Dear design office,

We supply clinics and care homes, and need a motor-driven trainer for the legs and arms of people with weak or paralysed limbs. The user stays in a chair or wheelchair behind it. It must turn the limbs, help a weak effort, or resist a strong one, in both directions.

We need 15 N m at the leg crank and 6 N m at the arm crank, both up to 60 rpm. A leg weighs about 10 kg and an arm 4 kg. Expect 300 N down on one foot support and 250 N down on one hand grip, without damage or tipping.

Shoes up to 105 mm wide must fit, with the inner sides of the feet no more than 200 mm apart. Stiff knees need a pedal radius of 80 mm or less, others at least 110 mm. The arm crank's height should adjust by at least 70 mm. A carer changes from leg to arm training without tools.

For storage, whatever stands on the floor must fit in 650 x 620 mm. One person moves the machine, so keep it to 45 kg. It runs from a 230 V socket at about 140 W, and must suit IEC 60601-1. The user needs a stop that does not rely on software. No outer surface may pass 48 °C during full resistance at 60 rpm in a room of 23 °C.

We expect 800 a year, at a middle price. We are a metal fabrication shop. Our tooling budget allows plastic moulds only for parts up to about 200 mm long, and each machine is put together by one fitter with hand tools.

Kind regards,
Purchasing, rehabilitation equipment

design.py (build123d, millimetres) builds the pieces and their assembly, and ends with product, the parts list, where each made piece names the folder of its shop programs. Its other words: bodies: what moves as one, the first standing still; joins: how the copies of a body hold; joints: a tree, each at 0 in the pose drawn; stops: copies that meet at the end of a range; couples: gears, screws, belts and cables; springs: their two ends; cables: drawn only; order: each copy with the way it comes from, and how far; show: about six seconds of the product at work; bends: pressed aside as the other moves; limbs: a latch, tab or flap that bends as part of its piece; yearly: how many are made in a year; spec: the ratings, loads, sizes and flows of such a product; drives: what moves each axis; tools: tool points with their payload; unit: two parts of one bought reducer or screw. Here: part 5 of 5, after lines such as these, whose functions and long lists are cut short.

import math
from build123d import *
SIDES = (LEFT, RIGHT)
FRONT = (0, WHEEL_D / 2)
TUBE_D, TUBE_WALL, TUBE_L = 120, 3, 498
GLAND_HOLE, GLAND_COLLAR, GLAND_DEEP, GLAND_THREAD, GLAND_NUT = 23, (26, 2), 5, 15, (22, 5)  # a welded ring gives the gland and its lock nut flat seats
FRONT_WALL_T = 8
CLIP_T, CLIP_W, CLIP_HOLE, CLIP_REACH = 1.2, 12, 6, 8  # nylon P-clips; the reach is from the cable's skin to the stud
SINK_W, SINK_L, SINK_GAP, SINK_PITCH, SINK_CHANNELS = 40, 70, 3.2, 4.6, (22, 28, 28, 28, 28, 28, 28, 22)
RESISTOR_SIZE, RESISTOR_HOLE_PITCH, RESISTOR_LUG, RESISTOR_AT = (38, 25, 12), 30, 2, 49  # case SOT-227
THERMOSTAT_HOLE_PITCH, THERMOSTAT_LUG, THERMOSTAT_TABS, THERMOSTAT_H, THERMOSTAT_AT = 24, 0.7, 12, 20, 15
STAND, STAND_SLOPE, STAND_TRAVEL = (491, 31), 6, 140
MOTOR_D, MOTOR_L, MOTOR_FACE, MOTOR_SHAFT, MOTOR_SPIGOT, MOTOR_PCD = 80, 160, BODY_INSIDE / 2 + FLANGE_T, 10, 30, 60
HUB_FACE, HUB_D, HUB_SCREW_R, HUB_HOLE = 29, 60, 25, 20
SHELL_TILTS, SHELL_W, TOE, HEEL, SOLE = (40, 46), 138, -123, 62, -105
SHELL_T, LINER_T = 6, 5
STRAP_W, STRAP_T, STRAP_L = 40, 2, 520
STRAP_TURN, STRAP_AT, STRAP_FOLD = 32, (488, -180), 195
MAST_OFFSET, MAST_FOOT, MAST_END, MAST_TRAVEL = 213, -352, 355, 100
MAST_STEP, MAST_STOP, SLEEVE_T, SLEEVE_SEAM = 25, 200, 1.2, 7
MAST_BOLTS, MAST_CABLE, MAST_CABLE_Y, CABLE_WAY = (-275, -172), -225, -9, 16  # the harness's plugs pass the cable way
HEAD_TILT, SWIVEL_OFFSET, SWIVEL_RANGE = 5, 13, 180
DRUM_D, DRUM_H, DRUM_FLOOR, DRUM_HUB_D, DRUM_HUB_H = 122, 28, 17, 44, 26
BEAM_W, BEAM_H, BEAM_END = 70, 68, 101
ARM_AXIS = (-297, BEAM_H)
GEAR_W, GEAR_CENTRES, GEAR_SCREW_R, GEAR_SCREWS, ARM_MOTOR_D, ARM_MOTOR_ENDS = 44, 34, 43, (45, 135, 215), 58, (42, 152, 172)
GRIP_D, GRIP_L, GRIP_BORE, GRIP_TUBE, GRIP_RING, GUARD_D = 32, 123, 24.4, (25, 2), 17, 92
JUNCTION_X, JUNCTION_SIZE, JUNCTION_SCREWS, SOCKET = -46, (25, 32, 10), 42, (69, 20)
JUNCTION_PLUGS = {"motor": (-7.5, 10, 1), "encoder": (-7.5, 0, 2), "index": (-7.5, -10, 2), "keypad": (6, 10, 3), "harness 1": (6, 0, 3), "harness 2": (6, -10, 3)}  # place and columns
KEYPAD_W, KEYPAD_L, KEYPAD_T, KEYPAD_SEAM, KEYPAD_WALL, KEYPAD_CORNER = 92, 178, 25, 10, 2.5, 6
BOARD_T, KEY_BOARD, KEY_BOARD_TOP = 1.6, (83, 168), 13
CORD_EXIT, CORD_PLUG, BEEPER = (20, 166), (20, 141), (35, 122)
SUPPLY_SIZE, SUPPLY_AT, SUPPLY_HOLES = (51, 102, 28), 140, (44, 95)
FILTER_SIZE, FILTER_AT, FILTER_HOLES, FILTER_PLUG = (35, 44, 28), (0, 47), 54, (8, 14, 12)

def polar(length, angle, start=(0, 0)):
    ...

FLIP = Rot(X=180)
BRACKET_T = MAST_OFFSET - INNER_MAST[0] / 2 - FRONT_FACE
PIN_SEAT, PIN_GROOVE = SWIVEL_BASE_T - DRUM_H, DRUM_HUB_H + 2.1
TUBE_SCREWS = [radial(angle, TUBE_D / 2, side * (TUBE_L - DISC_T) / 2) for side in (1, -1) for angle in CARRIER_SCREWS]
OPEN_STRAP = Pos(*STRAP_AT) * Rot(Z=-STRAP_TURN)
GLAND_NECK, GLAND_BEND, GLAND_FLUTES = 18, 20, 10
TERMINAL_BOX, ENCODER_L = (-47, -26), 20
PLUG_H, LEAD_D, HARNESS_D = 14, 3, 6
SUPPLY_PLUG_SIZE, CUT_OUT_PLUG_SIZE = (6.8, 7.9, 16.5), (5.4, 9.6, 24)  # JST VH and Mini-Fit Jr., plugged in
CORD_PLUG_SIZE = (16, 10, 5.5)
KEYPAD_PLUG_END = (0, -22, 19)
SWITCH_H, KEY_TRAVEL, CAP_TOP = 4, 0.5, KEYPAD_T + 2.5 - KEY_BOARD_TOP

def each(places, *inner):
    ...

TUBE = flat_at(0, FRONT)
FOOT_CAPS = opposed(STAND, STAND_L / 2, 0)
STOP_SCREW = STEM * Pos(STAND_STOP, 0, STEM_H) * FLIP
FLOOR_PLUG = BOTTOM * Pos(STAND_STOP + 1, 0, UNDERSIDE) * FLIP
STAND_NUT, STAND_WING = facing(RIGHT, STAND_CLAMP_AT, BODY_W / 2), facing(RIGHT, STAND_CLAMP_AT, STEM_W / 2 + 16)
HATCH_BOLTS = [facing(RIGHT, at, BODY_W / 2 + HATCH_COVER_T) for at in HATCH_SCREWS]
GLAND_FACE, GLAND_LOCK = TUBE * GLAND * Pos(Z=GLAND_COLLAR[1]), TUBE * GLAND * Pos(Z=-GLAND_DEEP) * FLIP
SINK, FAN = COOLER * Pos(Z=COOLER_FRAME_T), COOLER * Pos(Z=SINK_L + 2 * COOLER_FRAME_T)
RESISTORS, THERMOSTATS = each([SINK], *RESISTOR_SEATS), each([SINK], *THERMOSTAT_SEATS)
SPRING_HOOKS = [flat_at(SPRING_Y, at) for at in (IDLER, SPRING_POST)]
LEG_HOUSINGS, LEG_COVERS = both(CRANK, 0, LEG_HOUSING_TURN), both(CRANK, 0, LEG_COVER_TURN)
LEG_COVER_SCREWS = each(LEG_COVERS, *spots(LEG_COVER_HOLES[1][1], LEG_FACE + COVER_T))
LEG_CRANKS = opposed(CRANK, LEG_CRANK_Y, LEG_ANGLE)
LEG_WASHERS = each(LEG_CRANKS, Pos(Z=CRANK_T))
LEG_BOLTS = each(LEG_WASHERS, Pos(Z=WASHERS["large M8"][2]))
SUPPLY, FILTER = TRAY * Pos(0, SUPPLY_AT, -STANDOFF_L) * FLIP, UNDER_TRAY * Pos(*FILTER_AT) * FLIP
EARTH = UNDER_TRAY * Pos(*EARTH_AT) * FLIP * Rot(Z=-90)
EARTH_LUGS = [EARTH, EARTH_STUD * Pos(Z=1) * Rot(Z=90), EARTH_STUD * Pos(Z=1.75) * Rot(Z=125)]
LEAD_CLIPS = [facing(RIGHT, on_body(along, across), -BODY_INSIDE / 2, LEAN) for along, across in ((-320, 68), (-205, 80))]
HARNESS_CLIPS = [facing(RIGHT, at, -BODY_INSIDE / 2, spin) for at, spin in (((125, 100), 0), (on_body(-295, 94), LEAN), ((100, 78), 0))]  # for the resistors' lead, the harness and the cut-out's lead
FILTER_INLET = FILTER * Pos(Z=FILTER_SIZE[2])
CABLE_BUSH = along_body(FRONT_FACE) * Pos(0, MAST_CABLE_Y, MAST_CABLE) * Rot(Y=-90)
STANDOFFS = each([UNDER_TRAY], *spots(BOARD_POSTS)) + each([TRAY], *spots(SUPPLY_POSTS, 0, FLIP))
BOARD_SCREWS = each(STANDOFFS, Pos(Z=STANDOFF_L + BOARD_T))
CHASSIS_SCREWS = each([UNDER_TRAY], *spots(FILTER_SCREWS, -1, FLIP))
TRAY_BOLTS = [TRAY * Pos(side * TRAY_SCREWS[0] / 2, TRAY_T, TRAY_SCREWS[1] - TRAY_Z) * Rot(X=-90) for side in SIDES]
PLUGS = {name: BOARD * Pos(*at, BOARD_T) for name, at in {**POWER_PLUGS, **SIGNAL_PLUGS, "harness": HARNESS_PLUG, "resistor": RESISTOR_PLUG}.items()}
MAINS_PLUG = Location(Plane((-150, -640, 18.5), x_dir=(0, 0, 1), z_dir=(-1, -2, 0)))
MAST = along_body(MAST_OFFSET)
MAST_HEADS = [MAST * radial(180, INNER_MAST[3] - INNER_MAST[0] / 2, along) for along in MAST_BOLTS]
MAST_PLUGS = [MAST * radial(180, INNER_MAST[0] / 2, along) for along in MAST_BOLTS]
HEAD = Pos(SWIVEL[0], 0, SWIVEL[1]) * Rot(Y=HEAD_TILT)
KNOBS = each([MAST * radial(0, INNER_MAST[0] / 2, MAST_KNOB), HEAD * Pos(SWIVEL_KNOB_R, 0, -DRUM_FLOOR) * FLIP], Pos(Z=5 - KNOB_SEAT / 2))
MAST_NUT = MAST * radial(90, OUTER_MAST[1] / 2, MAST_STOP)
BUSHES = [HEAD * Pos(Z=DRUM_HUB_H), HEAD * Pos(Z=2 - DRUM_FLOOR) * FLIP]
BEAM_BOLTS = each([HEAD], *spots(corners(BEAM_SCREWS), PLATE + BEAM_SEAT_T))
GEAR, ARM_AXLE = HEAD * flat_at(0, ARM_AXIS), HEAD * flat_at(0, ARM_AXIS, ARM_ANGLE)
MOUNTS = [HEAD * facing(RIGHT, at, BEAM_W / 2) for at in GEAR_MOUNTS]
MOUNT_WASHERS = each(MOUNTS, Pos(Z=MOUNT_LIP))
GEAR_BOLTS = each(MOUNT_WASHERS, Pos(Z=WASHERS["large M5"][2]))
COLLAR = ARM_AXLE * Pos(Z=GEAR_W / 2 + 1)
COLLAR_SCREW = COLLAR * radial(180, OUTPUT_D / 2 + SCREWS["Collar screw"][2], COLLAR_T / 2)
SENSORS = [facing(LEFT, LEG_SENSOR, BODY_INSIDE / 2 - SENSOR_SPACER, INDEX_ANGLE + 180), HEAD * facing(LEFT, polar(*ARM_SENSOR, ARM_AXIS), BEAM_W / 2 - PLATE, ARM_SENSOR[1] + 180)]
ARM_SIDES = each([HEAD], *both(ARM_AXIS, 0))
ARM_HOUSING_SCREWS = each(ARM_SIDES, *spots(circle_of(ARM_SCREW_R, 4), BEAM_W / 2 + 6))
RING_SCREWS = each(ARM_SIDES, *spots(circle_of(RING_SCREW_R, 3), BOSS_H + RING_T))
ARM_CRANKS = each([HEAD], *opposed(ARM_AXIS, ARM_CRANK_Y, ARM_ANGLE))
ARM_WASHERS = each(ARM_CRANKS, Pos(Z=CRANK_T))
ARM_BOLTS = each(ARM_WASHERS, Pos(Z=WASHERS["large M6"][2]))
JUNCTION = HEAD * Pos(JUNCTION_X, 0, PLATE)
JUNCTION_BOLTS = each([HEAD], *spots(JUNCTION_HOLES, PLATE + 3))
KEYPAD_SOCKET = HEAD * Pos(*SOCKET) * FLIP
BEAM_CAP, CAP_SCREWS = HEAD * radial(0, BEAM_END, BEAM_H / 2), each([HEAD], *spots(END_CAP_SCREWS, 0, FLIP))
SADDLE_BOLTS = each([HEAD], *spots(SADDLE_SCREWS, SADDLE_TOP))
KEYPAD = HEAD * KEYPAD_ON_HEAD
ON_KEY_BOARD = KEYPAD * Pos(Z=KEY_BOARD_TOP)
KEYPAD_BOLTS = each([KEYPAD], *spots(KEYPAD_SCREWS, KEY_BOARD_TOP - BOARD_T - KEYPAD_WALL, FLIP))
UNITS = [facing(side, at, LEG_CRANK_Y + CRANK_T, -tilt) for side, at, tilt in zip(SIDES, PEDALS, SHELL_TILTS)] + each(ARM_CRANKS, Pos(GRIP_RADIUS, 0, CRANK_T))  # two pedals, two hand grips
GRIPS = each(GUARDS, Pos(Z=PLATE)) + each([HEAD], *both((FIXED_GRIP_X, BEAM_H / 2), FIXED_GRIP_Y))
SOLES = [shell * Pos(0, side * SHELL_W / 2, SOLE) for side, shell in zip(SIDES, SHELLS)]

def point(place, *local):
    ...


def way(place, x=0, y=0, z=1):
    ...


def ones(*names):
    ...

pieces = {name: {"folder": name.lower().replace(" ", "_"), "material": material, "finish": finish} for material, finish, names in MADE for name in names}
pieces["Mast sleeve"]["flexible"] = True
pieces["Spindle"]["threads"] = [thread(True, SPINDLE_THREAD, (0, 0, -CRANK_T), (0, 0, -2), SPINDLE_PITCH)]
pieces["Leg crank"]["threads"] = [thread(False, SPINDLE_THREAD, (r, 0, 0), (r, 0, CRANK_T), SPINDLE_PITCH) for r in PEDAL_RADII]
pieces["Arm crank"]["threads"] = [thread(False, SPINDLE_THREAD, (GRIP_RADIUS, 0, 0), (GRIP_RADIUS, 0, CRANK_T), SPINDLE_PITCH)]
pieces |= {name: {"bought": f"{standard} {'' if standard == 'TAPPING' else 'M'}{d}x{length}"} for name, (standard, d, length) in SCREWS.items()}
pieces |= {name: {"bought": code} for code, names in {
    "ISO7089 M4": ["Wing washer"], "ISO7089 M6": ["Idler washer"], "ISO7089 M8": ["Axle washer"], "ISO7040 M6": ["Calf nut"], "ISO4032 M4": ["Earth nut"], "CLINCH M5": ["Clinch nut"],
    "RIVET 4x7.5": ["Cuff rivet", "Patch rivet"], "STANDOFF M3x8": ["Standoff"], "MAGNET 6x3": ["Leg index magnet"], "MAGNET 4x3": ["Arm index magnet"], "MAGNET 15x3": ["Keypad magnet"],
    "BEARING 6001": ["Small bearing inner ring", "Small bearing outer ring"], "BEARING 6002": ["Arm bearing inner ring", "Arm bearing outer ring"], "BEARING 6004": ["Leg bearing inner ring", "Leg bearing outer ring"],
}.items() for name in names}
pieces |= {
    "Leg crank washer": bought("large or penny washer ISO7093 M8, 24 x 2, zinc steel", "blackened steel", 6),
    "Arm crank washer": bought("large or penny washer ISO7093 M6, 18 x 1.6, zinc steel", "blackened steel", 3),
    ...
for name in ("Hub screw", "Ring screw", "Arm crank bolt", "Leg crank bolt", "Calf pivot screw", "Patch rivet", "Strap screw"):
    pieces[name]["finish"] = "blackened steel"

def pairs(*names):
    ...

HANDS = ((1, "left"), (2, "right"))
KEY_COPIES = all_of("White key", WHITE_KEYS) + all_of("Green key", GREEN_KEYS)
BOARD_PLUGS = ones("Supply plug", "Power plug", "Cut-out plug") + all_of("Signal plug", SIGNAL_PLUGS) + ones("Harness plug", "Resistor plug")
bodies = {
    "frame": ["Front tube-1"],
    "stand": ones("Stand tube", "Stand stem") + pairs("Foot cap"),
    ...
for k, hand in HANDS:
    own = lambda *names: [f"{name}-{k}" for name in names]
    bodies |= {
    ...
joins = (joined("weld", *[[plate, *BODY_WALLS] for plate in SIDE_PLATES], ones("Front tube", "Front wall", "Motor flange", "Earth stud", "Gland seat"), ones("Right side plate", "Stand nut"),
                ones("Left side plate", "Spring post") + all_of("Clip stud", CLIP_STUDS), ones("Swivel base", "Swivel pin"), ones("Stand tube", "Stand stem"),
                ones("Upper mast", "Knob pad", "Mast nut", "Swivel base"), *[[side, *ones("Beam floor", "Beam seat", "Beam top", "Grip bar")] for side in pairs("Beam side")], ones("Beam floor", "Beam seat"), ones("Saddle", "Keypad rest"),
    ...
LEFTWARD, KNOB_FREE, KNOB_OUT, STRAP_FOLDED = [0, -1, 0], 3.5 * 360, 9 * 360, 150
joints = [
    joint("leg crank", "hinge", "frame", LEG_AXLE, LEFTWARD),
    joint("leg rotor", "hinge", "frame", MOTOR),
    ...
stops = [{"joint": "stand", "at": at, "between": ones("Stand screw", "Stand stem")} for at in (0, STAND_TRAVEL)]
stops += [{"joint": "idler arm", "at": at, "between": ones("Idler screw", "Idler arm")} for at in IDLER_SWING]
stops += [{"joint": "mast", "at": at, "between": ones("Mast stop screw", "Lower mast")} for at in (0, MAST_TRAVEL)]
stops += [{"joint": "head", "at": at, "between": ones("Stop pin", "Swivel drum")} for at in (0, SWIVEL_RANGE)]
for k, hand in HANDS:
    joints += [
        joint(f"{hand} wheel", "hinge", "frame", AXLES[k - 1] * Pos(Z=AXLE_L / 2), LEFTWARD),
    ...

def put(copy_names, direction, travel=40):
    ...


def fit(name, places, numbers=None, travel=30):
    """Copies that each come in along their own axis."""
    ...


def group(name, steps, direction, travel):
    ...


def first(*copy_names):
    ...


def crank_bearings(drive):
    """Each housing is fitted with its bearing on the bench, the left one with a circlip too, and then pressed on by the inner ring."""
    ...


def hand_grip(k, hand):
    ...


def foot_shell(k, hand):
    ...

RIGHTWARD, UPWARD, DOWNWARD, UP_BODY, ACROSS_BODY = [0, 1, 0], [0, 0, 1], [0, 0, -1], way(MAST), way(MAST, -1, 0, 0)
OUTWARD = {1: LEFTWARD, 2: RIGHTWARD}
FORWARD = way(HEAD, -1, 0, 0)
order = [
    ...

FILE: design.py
    # The cord passes the gland with bare cores. Its earth lug and the filter's plug are crimped on at the tube's mouth, and the lug is nutted on before the tray comes.
    put("Cable gland-1", GLAND_FACE), {"put": ["Gland nut-1"], "path": [[20 * v for v in way(GLAND_LOCK)], [0, -90, 0]]}, put("Mains plug-1", UPWARD),
    *fit("Earth terminal", EARTH_LUGS, (2, 3), 15), put("Earth washer-2", UPWARD, 15), put("Earth nut-2", UPWARD, 15),
    *group("tray", [first("Tray-1"), *fit("Standoff", each(STANDOFFS, FLIP)), put("Wheel carrier-1", LEFTWARD), *fit("Tray screw", TRAY_BOLTS),
                    *group("main board", [first("Main board-1"), put(BOARD_PLUGS, UPWARD)], UPWARD, 30),
                    put("Power supply-1", DOWNWARD), *fit("Board screw", BOARD_SCREWS), put("Earth terminal-1", DOWNWARD), put("Earth screw-1", DOWNWARD), put("Earth washer-1", UPWARD), put("Earth nut-1", UPWARD),
                    put("Mains filter-1", DOWNWARD), *fit("Chassis screw", CHASSIS_SCREWS),
                    put("Filter plug-1", FILTER_INLET, 15)], LEFTWARD, 230),  # the board's plugs go on at the tube's mouth, and the filter's when the tray is still 90 out
    put("Wheel carrier-2", RIGHTWARD), *fit("Tube screw", each([TUBE], *TUBE_SCREWS), (1, 2, 3, 4)),
    *[step for k, _ in HANDS for step in (put(f"Axle washer-{k}", OUTWARD[k]), put([f"Wheel centre-{k}", f"Tyre-{k}"], OUTWARD[k]), put(f"Axle screw-{k}", OUTWARD[k]))],
    *group("stand", [first("Stand tube-1"), put("Stand stem-1", [-1, 0, 0]), *fit("Foot cap", FOOT_CAPS)], [1, 0, 0], 220),
    put("Stand washer-1", STOP_SCREW, 25), put("Stand screw-1", STOP_SCREW, 45), put("Floor plug-1", FLOOR_PLUG, 12), put("Stand clamp screw-1", STAND_WING),
    put("Cable bush-1", ACROSS_BODY), put("Mast bracket-1", ACROSS_BODY), put("Lower mast-1", ACROSS_BODY), *fit("Mast bolt", MAST_HEADS, travel=100), *fit("Hole plug", MAST_PLUGS), put("Mast plug-1", MAST * FLIP),
    *group("upper mast", [first("Upper mast-1"), put("Knob pad-1", KNOBS[0]), put("Mast nut-1", MAST_NUT), *group("swivel base", [first("Swivel base-1"), put("Swivel pin-1", HEAD)], HEAD, 40),
                          put("Mast sleeve-1", MAST * FLIP, 220), put("Stop pin-1", HEAD)], MAST, 230),
    put("Mast stop screw-1", MAST_NUT), put("Knob-1", KNOBS[0], 20), put("Thrust ring-1", HEAD, 60), *group("drum", [first("Swivel drum-1"), *fit("Swivel bush", BUSHES)], HEAD, 70), put("Swivel circlip-1", HEAD), put("Knob-2", KNOBS[1], 20),
    *group("beam", [
        first("Beam floor-1"), put("Beam seat-1", HEAD), put("Beam side-1", LEFTWARD), put("Beam side-2", RIGHTWARD), put("Beam top-1", HEAD), put("Grip bar-1", LEFTWARD, 200), put("Keypad socket-1", KEYPAD_SOCKET), put("Junction block-1", HEAD, 80), *fit("Junction screw", JUNCTION_BOLTS),
        put("Index sensor-2", HEAD), put("Arm sensor screw-1", SENSORS[1]), *fit("Gear mount", MOUNTS), *fit("Mount sleeve", MOUNTS),
        *group("arm drive", [first("Gear case-1", "Arm motor-1", "Arm rotor-1", "Output gear-1"), put("Index collar-1", COLLAR), put("Collar screw-1", COLLAR_SCREW), put("Arm index magnet-1", way(COLLAR, 1, 0, 0))], FORWARD, 240),
        *group("arm shaft", [first("Arm shaft-1"), put("Arm key-1", way(ARM_AXLE, 1, 0, 0))], LEFTWARD, 130),
        *crank_bearings("Arm"), *fit("Arm housing screw", ARM_HOUSING_SCREWS), *fit("Mount washer", MOUNT_WASHERS), *fit("Gear screw", GEAR_BOLTS),
        put("Beam cap-1", BEAM_CAP), *fit("Cap screw", CAP_SCREWS), *fit("Grip sleeve", GRIPS, (3, 4), 130)], HEAD, 50),
    *fit("Beam screw", BEAM_BOLTS, travel=90),
    put("Left arm cover-1", LEFTWARD, 80), put("Right arm cover-1", RIGHTWARD, 80), *fit("Cover ring", ARM_SIDES), *fit("Ring screw", RING_SCREWS), *fit("Arm crank", ARM_CRANKS), *fit("Arm crank washer", ARM_WASHERS), *fit("Arm crank bolt", ARM_BOLTS),
    *[step for k, hand in HANDS for step in hand_grip(k, hand)],
    put("Hatch cover-1", RIGHTWARD), *fit("Hatch screw", HATCH_BOLTS),
    *fit("Leg cover", LEG_COVERS, travel=60), *fit("Leg cover screw", LEG_COVER_SCREWS), *fit("Leg crank", LEG_CRANKS), *fit("Leg crank washer", LEG_WASHERS), *fit("Leg crank bolt", LEG_BOLTS),
    *[step for k, hand in HANDS for step in foot_shell(k, hand)],
    *group("rest", [first("Saddle-1"), put("Keypad rest-1", HEAD)], HEAD, 60), *fit("Saddle screw", SADDLE_BOLTS, travel=10),
    *group("keypad", [first("Keypad back-1"), put(pairs("Keypad magnet"), KEYPAD * FLIP), put("Grommet-1", KEYPAD * FLIP),
                      *group("key board", [first("Key board-1"), put([*KEY_COPIES, "Display-1"], KEYPAD), put(ones("Stop switch", "Stop key"), KEYPAD), put("Cord plug-1", KEYPAD * FLIP)], KEYPAD, 30),
                      put("Keypad front-1", KEYPAD), *fit("Keypad screw", KEYPAD_BOLTS)], KEYPAD, 60),
    put("Keypad plug-1", KEYPAD_SOCKET, 20),
]


def cable(d, finish, *runs):
    """A run is a body, a place, and points from that place, each with the cable's direction there."""
    return {"d": d, "finish": finish, "through": [[body, point(place, *p[:3]), way(place, *Vector(p[3:]).normalized())] for body, place, points in runs for p in points]}


def from_plug(name, *direction, height=PLUG_H):
    return "frame", PLUGS[name], [(0, 0, height, *direction)]


# Rails: 230 V 0.7 A from the cord through the fused filter to the supply; 24 V 6.3 A from the supply through fuse F1 and the blocking MOSFETs, wired as ideal diodes, to the stop relay K2, and from it to the link;
# 5 V 0.5 A from converter U2, which takes up to 72 V from the supply or the link, whichever is higher. The fan and the coils of K1 and K2 hang between F1 and these MOSFETs, and keep 24 V while the link brakes.
# Earth: the cord's green and yellow core, 200 long, goes to the stud in the front tube and never moves with the tray; live and neutral, 150 long, end in the filter's plug.
# A lead of 340 goes from that stud to the tray, which carries filter and supply.
# Leg motor (5.5 A, 7 A peak): the bridge Q3 to Q6 through the thermal cut-out and relay K1 pulled, by the motor lead. Arm motor (2.5 A, 3.8 A peak): the same through K1 at rest, by the harness.
# Stop: the coil of K2 is fed through a closed loop of fuse F2, the harness, the coiled cord, the red key's break contact and the cooler's 110 C thermostat, and holds itself by its second contact.
# The key, a broken core, a pulled plug, a loss of mains, a hot cooler or the watchdog each drop K2, which takes the 24 V from bridge and chopper. Only a new start pulls it in again. The watchdog also resets the controller.
# Brake resistors, 5 ohm together: chopper Q1, by their own lead. Comparator U8 holds the link between 26.4 and 28.6 V without the controller; 120 rpm at the crank raise it to 30 V.
# Full braking gives 59 W at 60 rpm and 105 W at 90. With 9.5 m3/h, in by the hatch cover and out under the body, the sink has 0.65 K/W: 61 and 91 C in a room of 23 C, and the skin stays under 41 C.
# Thermal cut-out: at 130 C it opens the motors' lead, by its own lead and plug, so that no pedalling can heat the resistors further, whatever the controller does.
# Fan (24 V 0.1 A): fuse F3 and Q11, by the resistors' lead. It runs unless the controller holds it off.
# Leg encoder and leg index sensor: 5 V and inputs of U1, by their leads. Arm encoder and arm index sensor: the same, by the harness and the junction block.
# Keypad: 5 V and RS-485 by the harness, the junction block, the socket and the coiled cord. There are no holding brakes.
# Each lead to the tray lies in a loop behind the belt guard, so that the tray pulls out to its plugs once the filter's is drawn. The leads in the beam have a loop each, and come up through the hatch.
# The harness has a rolling loop in the mast's foot for the slide, and twists along the mast for the swivel. It ends in two staggered plugs of six poles, which pass the bracket, the mast and the swivel pin.
WORLD, RUBBER, LEAD, EARTH_WIRE = Pos(), "black rubber", "grey rubber", "#7fb52c rubber"
IN_TUBE = Pos(0, 0, FRONT[1])
TERMINALS = (TERMINAL_BOX[0], MOTOR_FACE - TERMINAL_BOX[1])
HARNESS_FORK = (JUNCTION_X + 9, 0, 48, -0.5, 0, -1)
CORD_FORK = "frame", GLAND_FACE, [(0, 0, -GLAND_THREAD, 0, 0, -1)]
CUT_OUT_FORK = "frame", THERMOSTATS[0], [(0, 6, THERMOSTAT_H + 25, 0, 0, -1)]
COOLER_FORK = "frame", RESISTORS[0], [(0, 8, RESISTOR_SIZE[2] + 28, 0, -0.4, -1)]
LUG_END, GLAND_END, LOOP_R = (17, 0, 2.15), (-GLAND_BEND, 0, GLAND_NECK + GLAND_BEND), 3 * HARNESS_D


def coil(start, radius, pitch, turns):
    """Along z, from the height and round the axis of start."""
    return [(*polar(radius, 90 * k, start), start[2] + pitch * k / 4, *polar(math.tau * radius, 90 * k + 90), pitch) for k in range(4 * turns + 1)]


def tube_loop(radius, y, *angles):
    turn = math.copysign(90, angles[1] - angles[0])
    return "frame", IN_TUBE, [(x, y, z, dx, 0, dz) for (x, z), (dx, dz) in ((polar(radius, angle), polar(1, angle + turn)) for angle in angles)]


def through_clip(place, d):
    return "frame", place, [(x, -CLIP_REACH - d / 2, CLIP_T + d / 2, 1, 0, 0) for x in (-8, 8)]


def through_window(angle, y):
    (x, z), (dx, dz) = polar(TUBE_D / 2, angle), polar(1, angle)
    return "frame", IN_TUBE, [(x, y, z, dx, 0, dz)]


def round_the_sink(height):
    """Between the sink and the right side plate."""
    return "frame", SINK, [(side * (SINK_W / 2 - 2), SINK_W / 2 + 4, height, 1, 0, 0) for side in SIDES]


def at_junction(name, rise=1):
    return "head", JUNCTION, [(*JUNCTION_PLUGS[name][:2], JUNCTION_SIZE[2] + PLUG_H, 0, 0, rise)]


def beam_loop(start, end):
    """One turn ahead of the junction, which begins and ends at those distances from the beam's middle."""
    ring = [(polar(LOOP_R - 1, 90 + 90 * k, (-92, BEAM_H / 2 - 4)), polar(1, 180 + 90 * k), start + (end - start) * k / 4) for k in range(5)]
    return "head", HEAD, [(x, y, z, dx, 0, dz) for (x, z), (dx, dz), y in ring]


cables = [
    cable(6.5, RUBBER, ("frame", MAINS_PLUG, [(0, 0, 0, 0, 0, -1)]), ("frame", WORLD, [(-84, -511, 3.5, 1, 2, 0), (-15, -381, 8, 3, 5, 0.6), (72, -275, 33, 1, 2, 0.4)]),
          ("frame", GLAND_FACE, [(*GLAND_END, 1, 0, 0), (0, 0, GLAND_NECK, 0, 0, -1)]), CORD_FORK),
    cable(4, RUBBER, CORD_FORK, ("frame", IN_TUBE, [(33, -178, -20, 0, 1, -0.8), (30, -140, -36, -0.3, 1, -0.2), (15, -126, -40, -1, 0, 0), (0, -150, -36, 0, -1, 0.2)]),
          ("frame", FILTER_INLET, [(0, -FILTER_PLUG[1] / 2, FILTER_PLUG[2] - 4, 0, 1, 0)])),
    cable(2.5, EARTH_WIRE, CORD_FORK, ("frame", IN_TUBE, [(36, -184, -24, 0, 0.6, -1), (30, -150, -42, -0.3, 1, -0.2), (12, -112, -50, -1, 0, 0), (0, -150, -52, 0, -1, 0)]), ("frame", EARTH_LUGS[1], [(*LUG_END, -1, 0, 0)])),
    cable(2.5, EARTH_WIRE, ("frame", EARTH_LUGS[2], [(*LUG_END, 1, 0, 0.2)]), ("frame", IN_TUBE, [(-18, -170, -46, 0, 1, 0), (0, -60, -47, 1, 0, 0), (33, -120, -30, 0, -1, 0.4), (30, -175, -3, 0, -1, 0.2)]),
          ("frame", EARTH, [(*LUG_END, -1, 0, 0)])),
    cable(5, LEAD, ("frame", FILTER, [(0, -FILTER_SIZE[1] / 2, 15, 0, -1, 0)]), ("frame", SUPPLY, [(-8, SUPPLY_HOLES[1] / 2 - 4.5, 15, 0, -1, 0)])),
    cable(5, "red rubber", ("frame", SUPPLY, [(-SUPPLY_SIZE[0] / 2, -20, 20, -1, 0, 0)]), ("frame", IN_TUBE, [(-48, -82, -5, 0, -0.2, 1), (-46, -88, 20, 0.3, -0.2, 1)]), from_plug("supply", 1, -0.5, -0.3, height=SUPPLY_PLUG_SIZE[2])),
    cable(HARNESS_D, "white rubber", from_plug("resistor", -0.3, 1, 0.5), ("frame", IN_TUBE, [(0, -60, 44, -0.6, 1, 0)]), tube_loop(38, -14, 170, 230, 290), through_window(22, -19), through_clip(HARNESS_CLIPS[0], HARNESS_D),
          COOLER_FORK),
    cable(HARNESS_D, "red rubber", from_plug("cut-out", -1, 1, 0.3, height=CUT_OUT_PLUG_SIZE[2]), ("frame", IN_TUBE, [(-14, -58, 42, -0.6, 1, 0)]), tube_loop(46, -21, 170, 230, 290), through_window(12, -19),
          through_clip(HARNESS_CLIPS[2], HARNESS_D), CUT_OUT_FORK),
    *[cable(2.5, "red rubber", CUT_OUT_FORK, ("frame", THERMOSTATS[0], [(0, side * THERMOSTAT_TABS / 2, THERMOSTAT_H, 0, 0, -1)])) for side in SIDES],
    # The resistors' lead forks into three leads of two cores: to the resistors, the thermostat and the fan.
    cable(4, "white rubber", COOLER_FORK, ("frame", RESISTORS[0], [(0, 0, RESISTOR_SIZE[2], 0, 0, -1)])),
    cable(4, "white rubber", ("frame", RESISTORS[0], [(0, -RESISTOR_SIZE[1] / 2, 7, 0, -1, 0)]), round_the_sink(RESISTOR_AT), ("frame", RESISTORS[1], [(0, RESISTOR_SIZE[1] / 2, 7, 0, -1, 0)])),
    cable(4, "white rubber", COOLER_FORK, ("frame", SINK, [(-36, 16, THERMOSTAT_AT + 22, 1, 1, -0.6)]), round_the_sink(THERMOSTAT_AT + 16), ("frame", THERMOSTATS[1], [(-3, THERMOSTAT_TABS / 2, THERMOSTAT_H - 4, 1, -0.6, 0)])),
    cable(4, "white rubber", COOLER_FORK, ("frame", FAN, [(-SINK_W / 2, 0, 2, 1, 0, 0.3)])),
    cable(6, RUBBER, from_plug("leg motor", 0.2, 1, 0.6), tube_loop(49, -32, 60, 0, -60, -120), ("frame", IN_TUBE, [(-48, -8, 5, 0, 1, 0), (-48, TERMINALS[1], 5, 0, 1, 0)])),
    cable(4.5, LEAD, from_plug("encoder", 0.2, 1, 0.4), tube_loop(42, -32, 50, 0, -60, -120), ("frame", IN_TUBE, [(-48, -8, -6, 0, 1, 0), (-48, TERMINALS[1], -6, 0, 1, 0)])),
    cable(LEAD_D, LEAD, from_plug("index", 0, 1, 0), tube_loop(26, -29, 0, -60, -120, -180, -240), through_window(32, -22), *[through_clip(clip, LEAD_D) for clip in LEAD_CLIPS],
          ("frame", SENSORS[0], [(-20, -16, 2, 0, 1, -0.3), (-5, 0, -2, 1, 0, 0)])),
    cable(HARNESS_D, RUBBER, from_plug("harness", -0.2, 1, 0.3), tube_loop(34, -22, 130, 190, 250, 320), through_window(50, -21), through_clip(HARNESS_CLIPS[1], HARNESS_D),
          ("frame", CABLE_BUSH, [(0, 0, -FRONT_WALL_T - 4, 0, 0, 1), (0, 0, BRACKET_T, 0, 0, 1)]),
          ("frame", MAST, [(-4, -13, MAST_CABLE - 20, 0, -0.2, -1), (-4, -LOOP_R, MAST_BOLTS[0], 0, 0, -1), *[(-4, y, z, 0, dy, dz) for (y, z), (dy, dz) in ((polar(LOOP_R, a, (0, MAST_FOOT + 38)), polar(1, a + 90)) for a in (180, 270, 360))],
                           (-4, LOOP_R, MAST_BOLTS[1], 0, 0, 1), (-2, 4, 90, 0, 0, 1), (2, 0, MAST_END - 5, 0.1, 0, 1)]),
          ("mast", HEAD, [(0, 0, -DRUM_H, 0, 0, 1), (0, 0, PIN_GROOVE + 8, 0, 0, 1)]), ("head", HEAD, [(-20, 0, 57, -1, 0, 0), HARNESS_FORK]), at_junction("harness 1", -1)),
    cable(4, RUBBER, ("head", HEAD, [HARNESS_FORK]), at_junction("harness 2", -1)),
    cable(5, RUBBER, at_junction("motor"), beam_loop(16, 9), ("head", HEAD, [(ARM_AXIS[0] + ARM_MOTOR_ENDS[2], 8, 44, -1, 0, 0)])),
    cable(4.5, LEAD, at_junction("encoder"), beam_loop(1, -6), ("head", HEAD, [(ARM_AXIS[0] + ARM_MOTOR_ENDS[2], -6, 44, -1, 0, 0)])),
    cable(LEAD_D, LEAD, at_junction("index"), beam_loop(-15, -22), ("head", HEAD, [(-140, -28, 60, -1, 0, 0), (-238, -28, 60, -1, 0, 0), (-250, -29, 78, 0.2, 0, 1), (-250, -29.5, 110, -0.4, 0, 1)]), ("head", SENSORS[1], [(-5, 0, -2, 1, 0, 0)])),
    cable(4, LEAD, at_junction("keypad"), ("head", HEAD, [(-26, 18, 43, 1, 0.6, 0), (2, 27, 36, 1, 0, -0.4), (SOCKET[0] - 25, 26, 18, 1, 0, -0.2), (*SOCKET, 8, 1, 0, -0.7)])),
    cable(2, LEAD, ("head", KEYPAD, [(*CORD_EXIT, KEYPAD_WALL, 0, 0, 1)]), ("head", ON_KEY_BOARD, [(CORD_PLUG[0], CORD_PLUG[1] + CORD_PLUG_SIZE[1] / 2, -BOARD_T - 3, 0, -1, 0)])),  # the cord's six cores, out of their sheath
    cable(4, RUBBER, ("head", KEYPAD, [(*CORD_EXIT, KEYPAD_WALL + 1.5, 0, 0, -1), (*CORD_EXIT, -6, 0, 0, -1)]),
          ("head", HEAD, [(-28, 40, 192, 0, 0.6, -1), *coil((-26, 50, 176), 4.5, -6, 20), (-20, 52, 40, 0.2, 0.2, -1), (10, 70, -10, 1, 0.4, -0.8), (55, 72, -19, 1, -0.5, 0)]),
          ("head", KEYPAD_SOCKET, [(*KEYPAD_PLUG_END, 0, 1, 0)])),
]


def pedalling(angle, seconds):
    return {"move": {"leg crank": angle, "left shell": -angle, "right shell": -angle, "fan": 10 * angle}, "seconds": seconds, "steady": True}


show = [
    {"move": {"strap end": STRAP_FOLDED}, "seconds": 0.3},
    pedalling(720, 2.4),
    {"move": {"stand clamp": 360, "mast knob": KNOB_FREE, "swivel knob": KNOB_FREE}, "seconds": 0.4},
    {"move": {"stand": STAND_TRAVEL, "mast": 2 * MAST_STEP}, "seconds": 0.6},
    {"move": {"head": SWIVEL_RANGE}, "seconds": 1},
    {"move": {"stand clamp": 0, "mast knob": 0, "swivel knob": 0}, "seconds": 0.4},
    {"move": {"arm crank": 720, "left grip": -720, "right grip": -720}, "seconds": 2.2, "steady": True},
    {"move": {"stop key": KEY_TRAVEL}, "seconds": 0.2},
]

product = {
    "name": "Motor-driven leg and arm trainer",
    "yearly": 800,
    "pieces": pieces,
    "bodies": bodies,
    "joins": joins,
    "joints": joints,
    "stops": stops,
    "couples": [
        {"follows": "leg rotor", "drive": "leg crank", "between": ["Motor pulley-1", "Crank pulley-1"], "belt": "Belt-1"},
        {"follows": "idler", "drive": "leg crank", "between": ["Idler roller-1", "Crank pulley-1"], "belt": "Belt-1", "crossed": True},
        {"follows": "arm rotor", "drive": "arm crank", "ratio": 20, "between": ["Arm rotor-1", "Output gear-1"], "unit": True},
    ],
    "limbs": [{"name": "strap end", "of": "Open foot strap-1", "box": [[-20, -STRAP_W, 0], [70, STRAP_W, STRAP_FOLD]], "at": point(OPEN_STRAP, 2, 0, STRAP_FOLD), "axis": way(OPEN_STRAP, 0, -1, 0), "range": [0, STRAP_FOLDED]}],
    "bends": [ones("Belt", "Idler roller")],
    "springs": [{"copy": "Idler spring-1", "from": ["idler arm", point(SPRING_HOOKS[0])], "to": ["frame", point(SPRING_HOOKS[1])]}],
    "cables": cables,
    # Legs: 1.3 N m through pitch circles of 22.4 and 272.4 at 96%. Arms: 0.34 N m through 20 to 1 at 88%, either way.
    "drives": [
        {"joint": "leg crank", "by": ["Leg motor-1", "Leg rotor-1"], "rated": 15, "peak": 20, "speed": 360, "brake": False},
        {"joint": "arm crank", "by": ["Arm motor-1", "Arm rotor-1"], "rated": 6, "peak": 9, "speed": 360, "brake": False},
    ],
    "tools": [{"on": f"Sole-{k}", "at": point(UNITS[k - 1], 0, 0, HUB_FACE + SHELL_W / 2), "payload_kg": 10} for k, _ in HANDS] + [{"on": f"Grip tube-{k}", "at": point(GRIPS[k - 1], 0, 0, GRIP_L / 2), "payload_kg": 4} for k, _ in HANDS],
    "order": order,
    "show": show,
    "spec": {"grams": 39000, "volts": 230, "watts": 140,  # the mass is an estimate
             "loads": [{"on": "Sole-1", "newtons": 300, "way": way(SOLES[0], 0, 0, -1), "at": point(SOLES[0], 0, 0, SHELL_T)}, {"on": "Grip tube-1", "newtons": 250, "way": DOWNWARD, "at": point(GRIPS[0], 0, 0, GRIP_L / 2)}]},
}
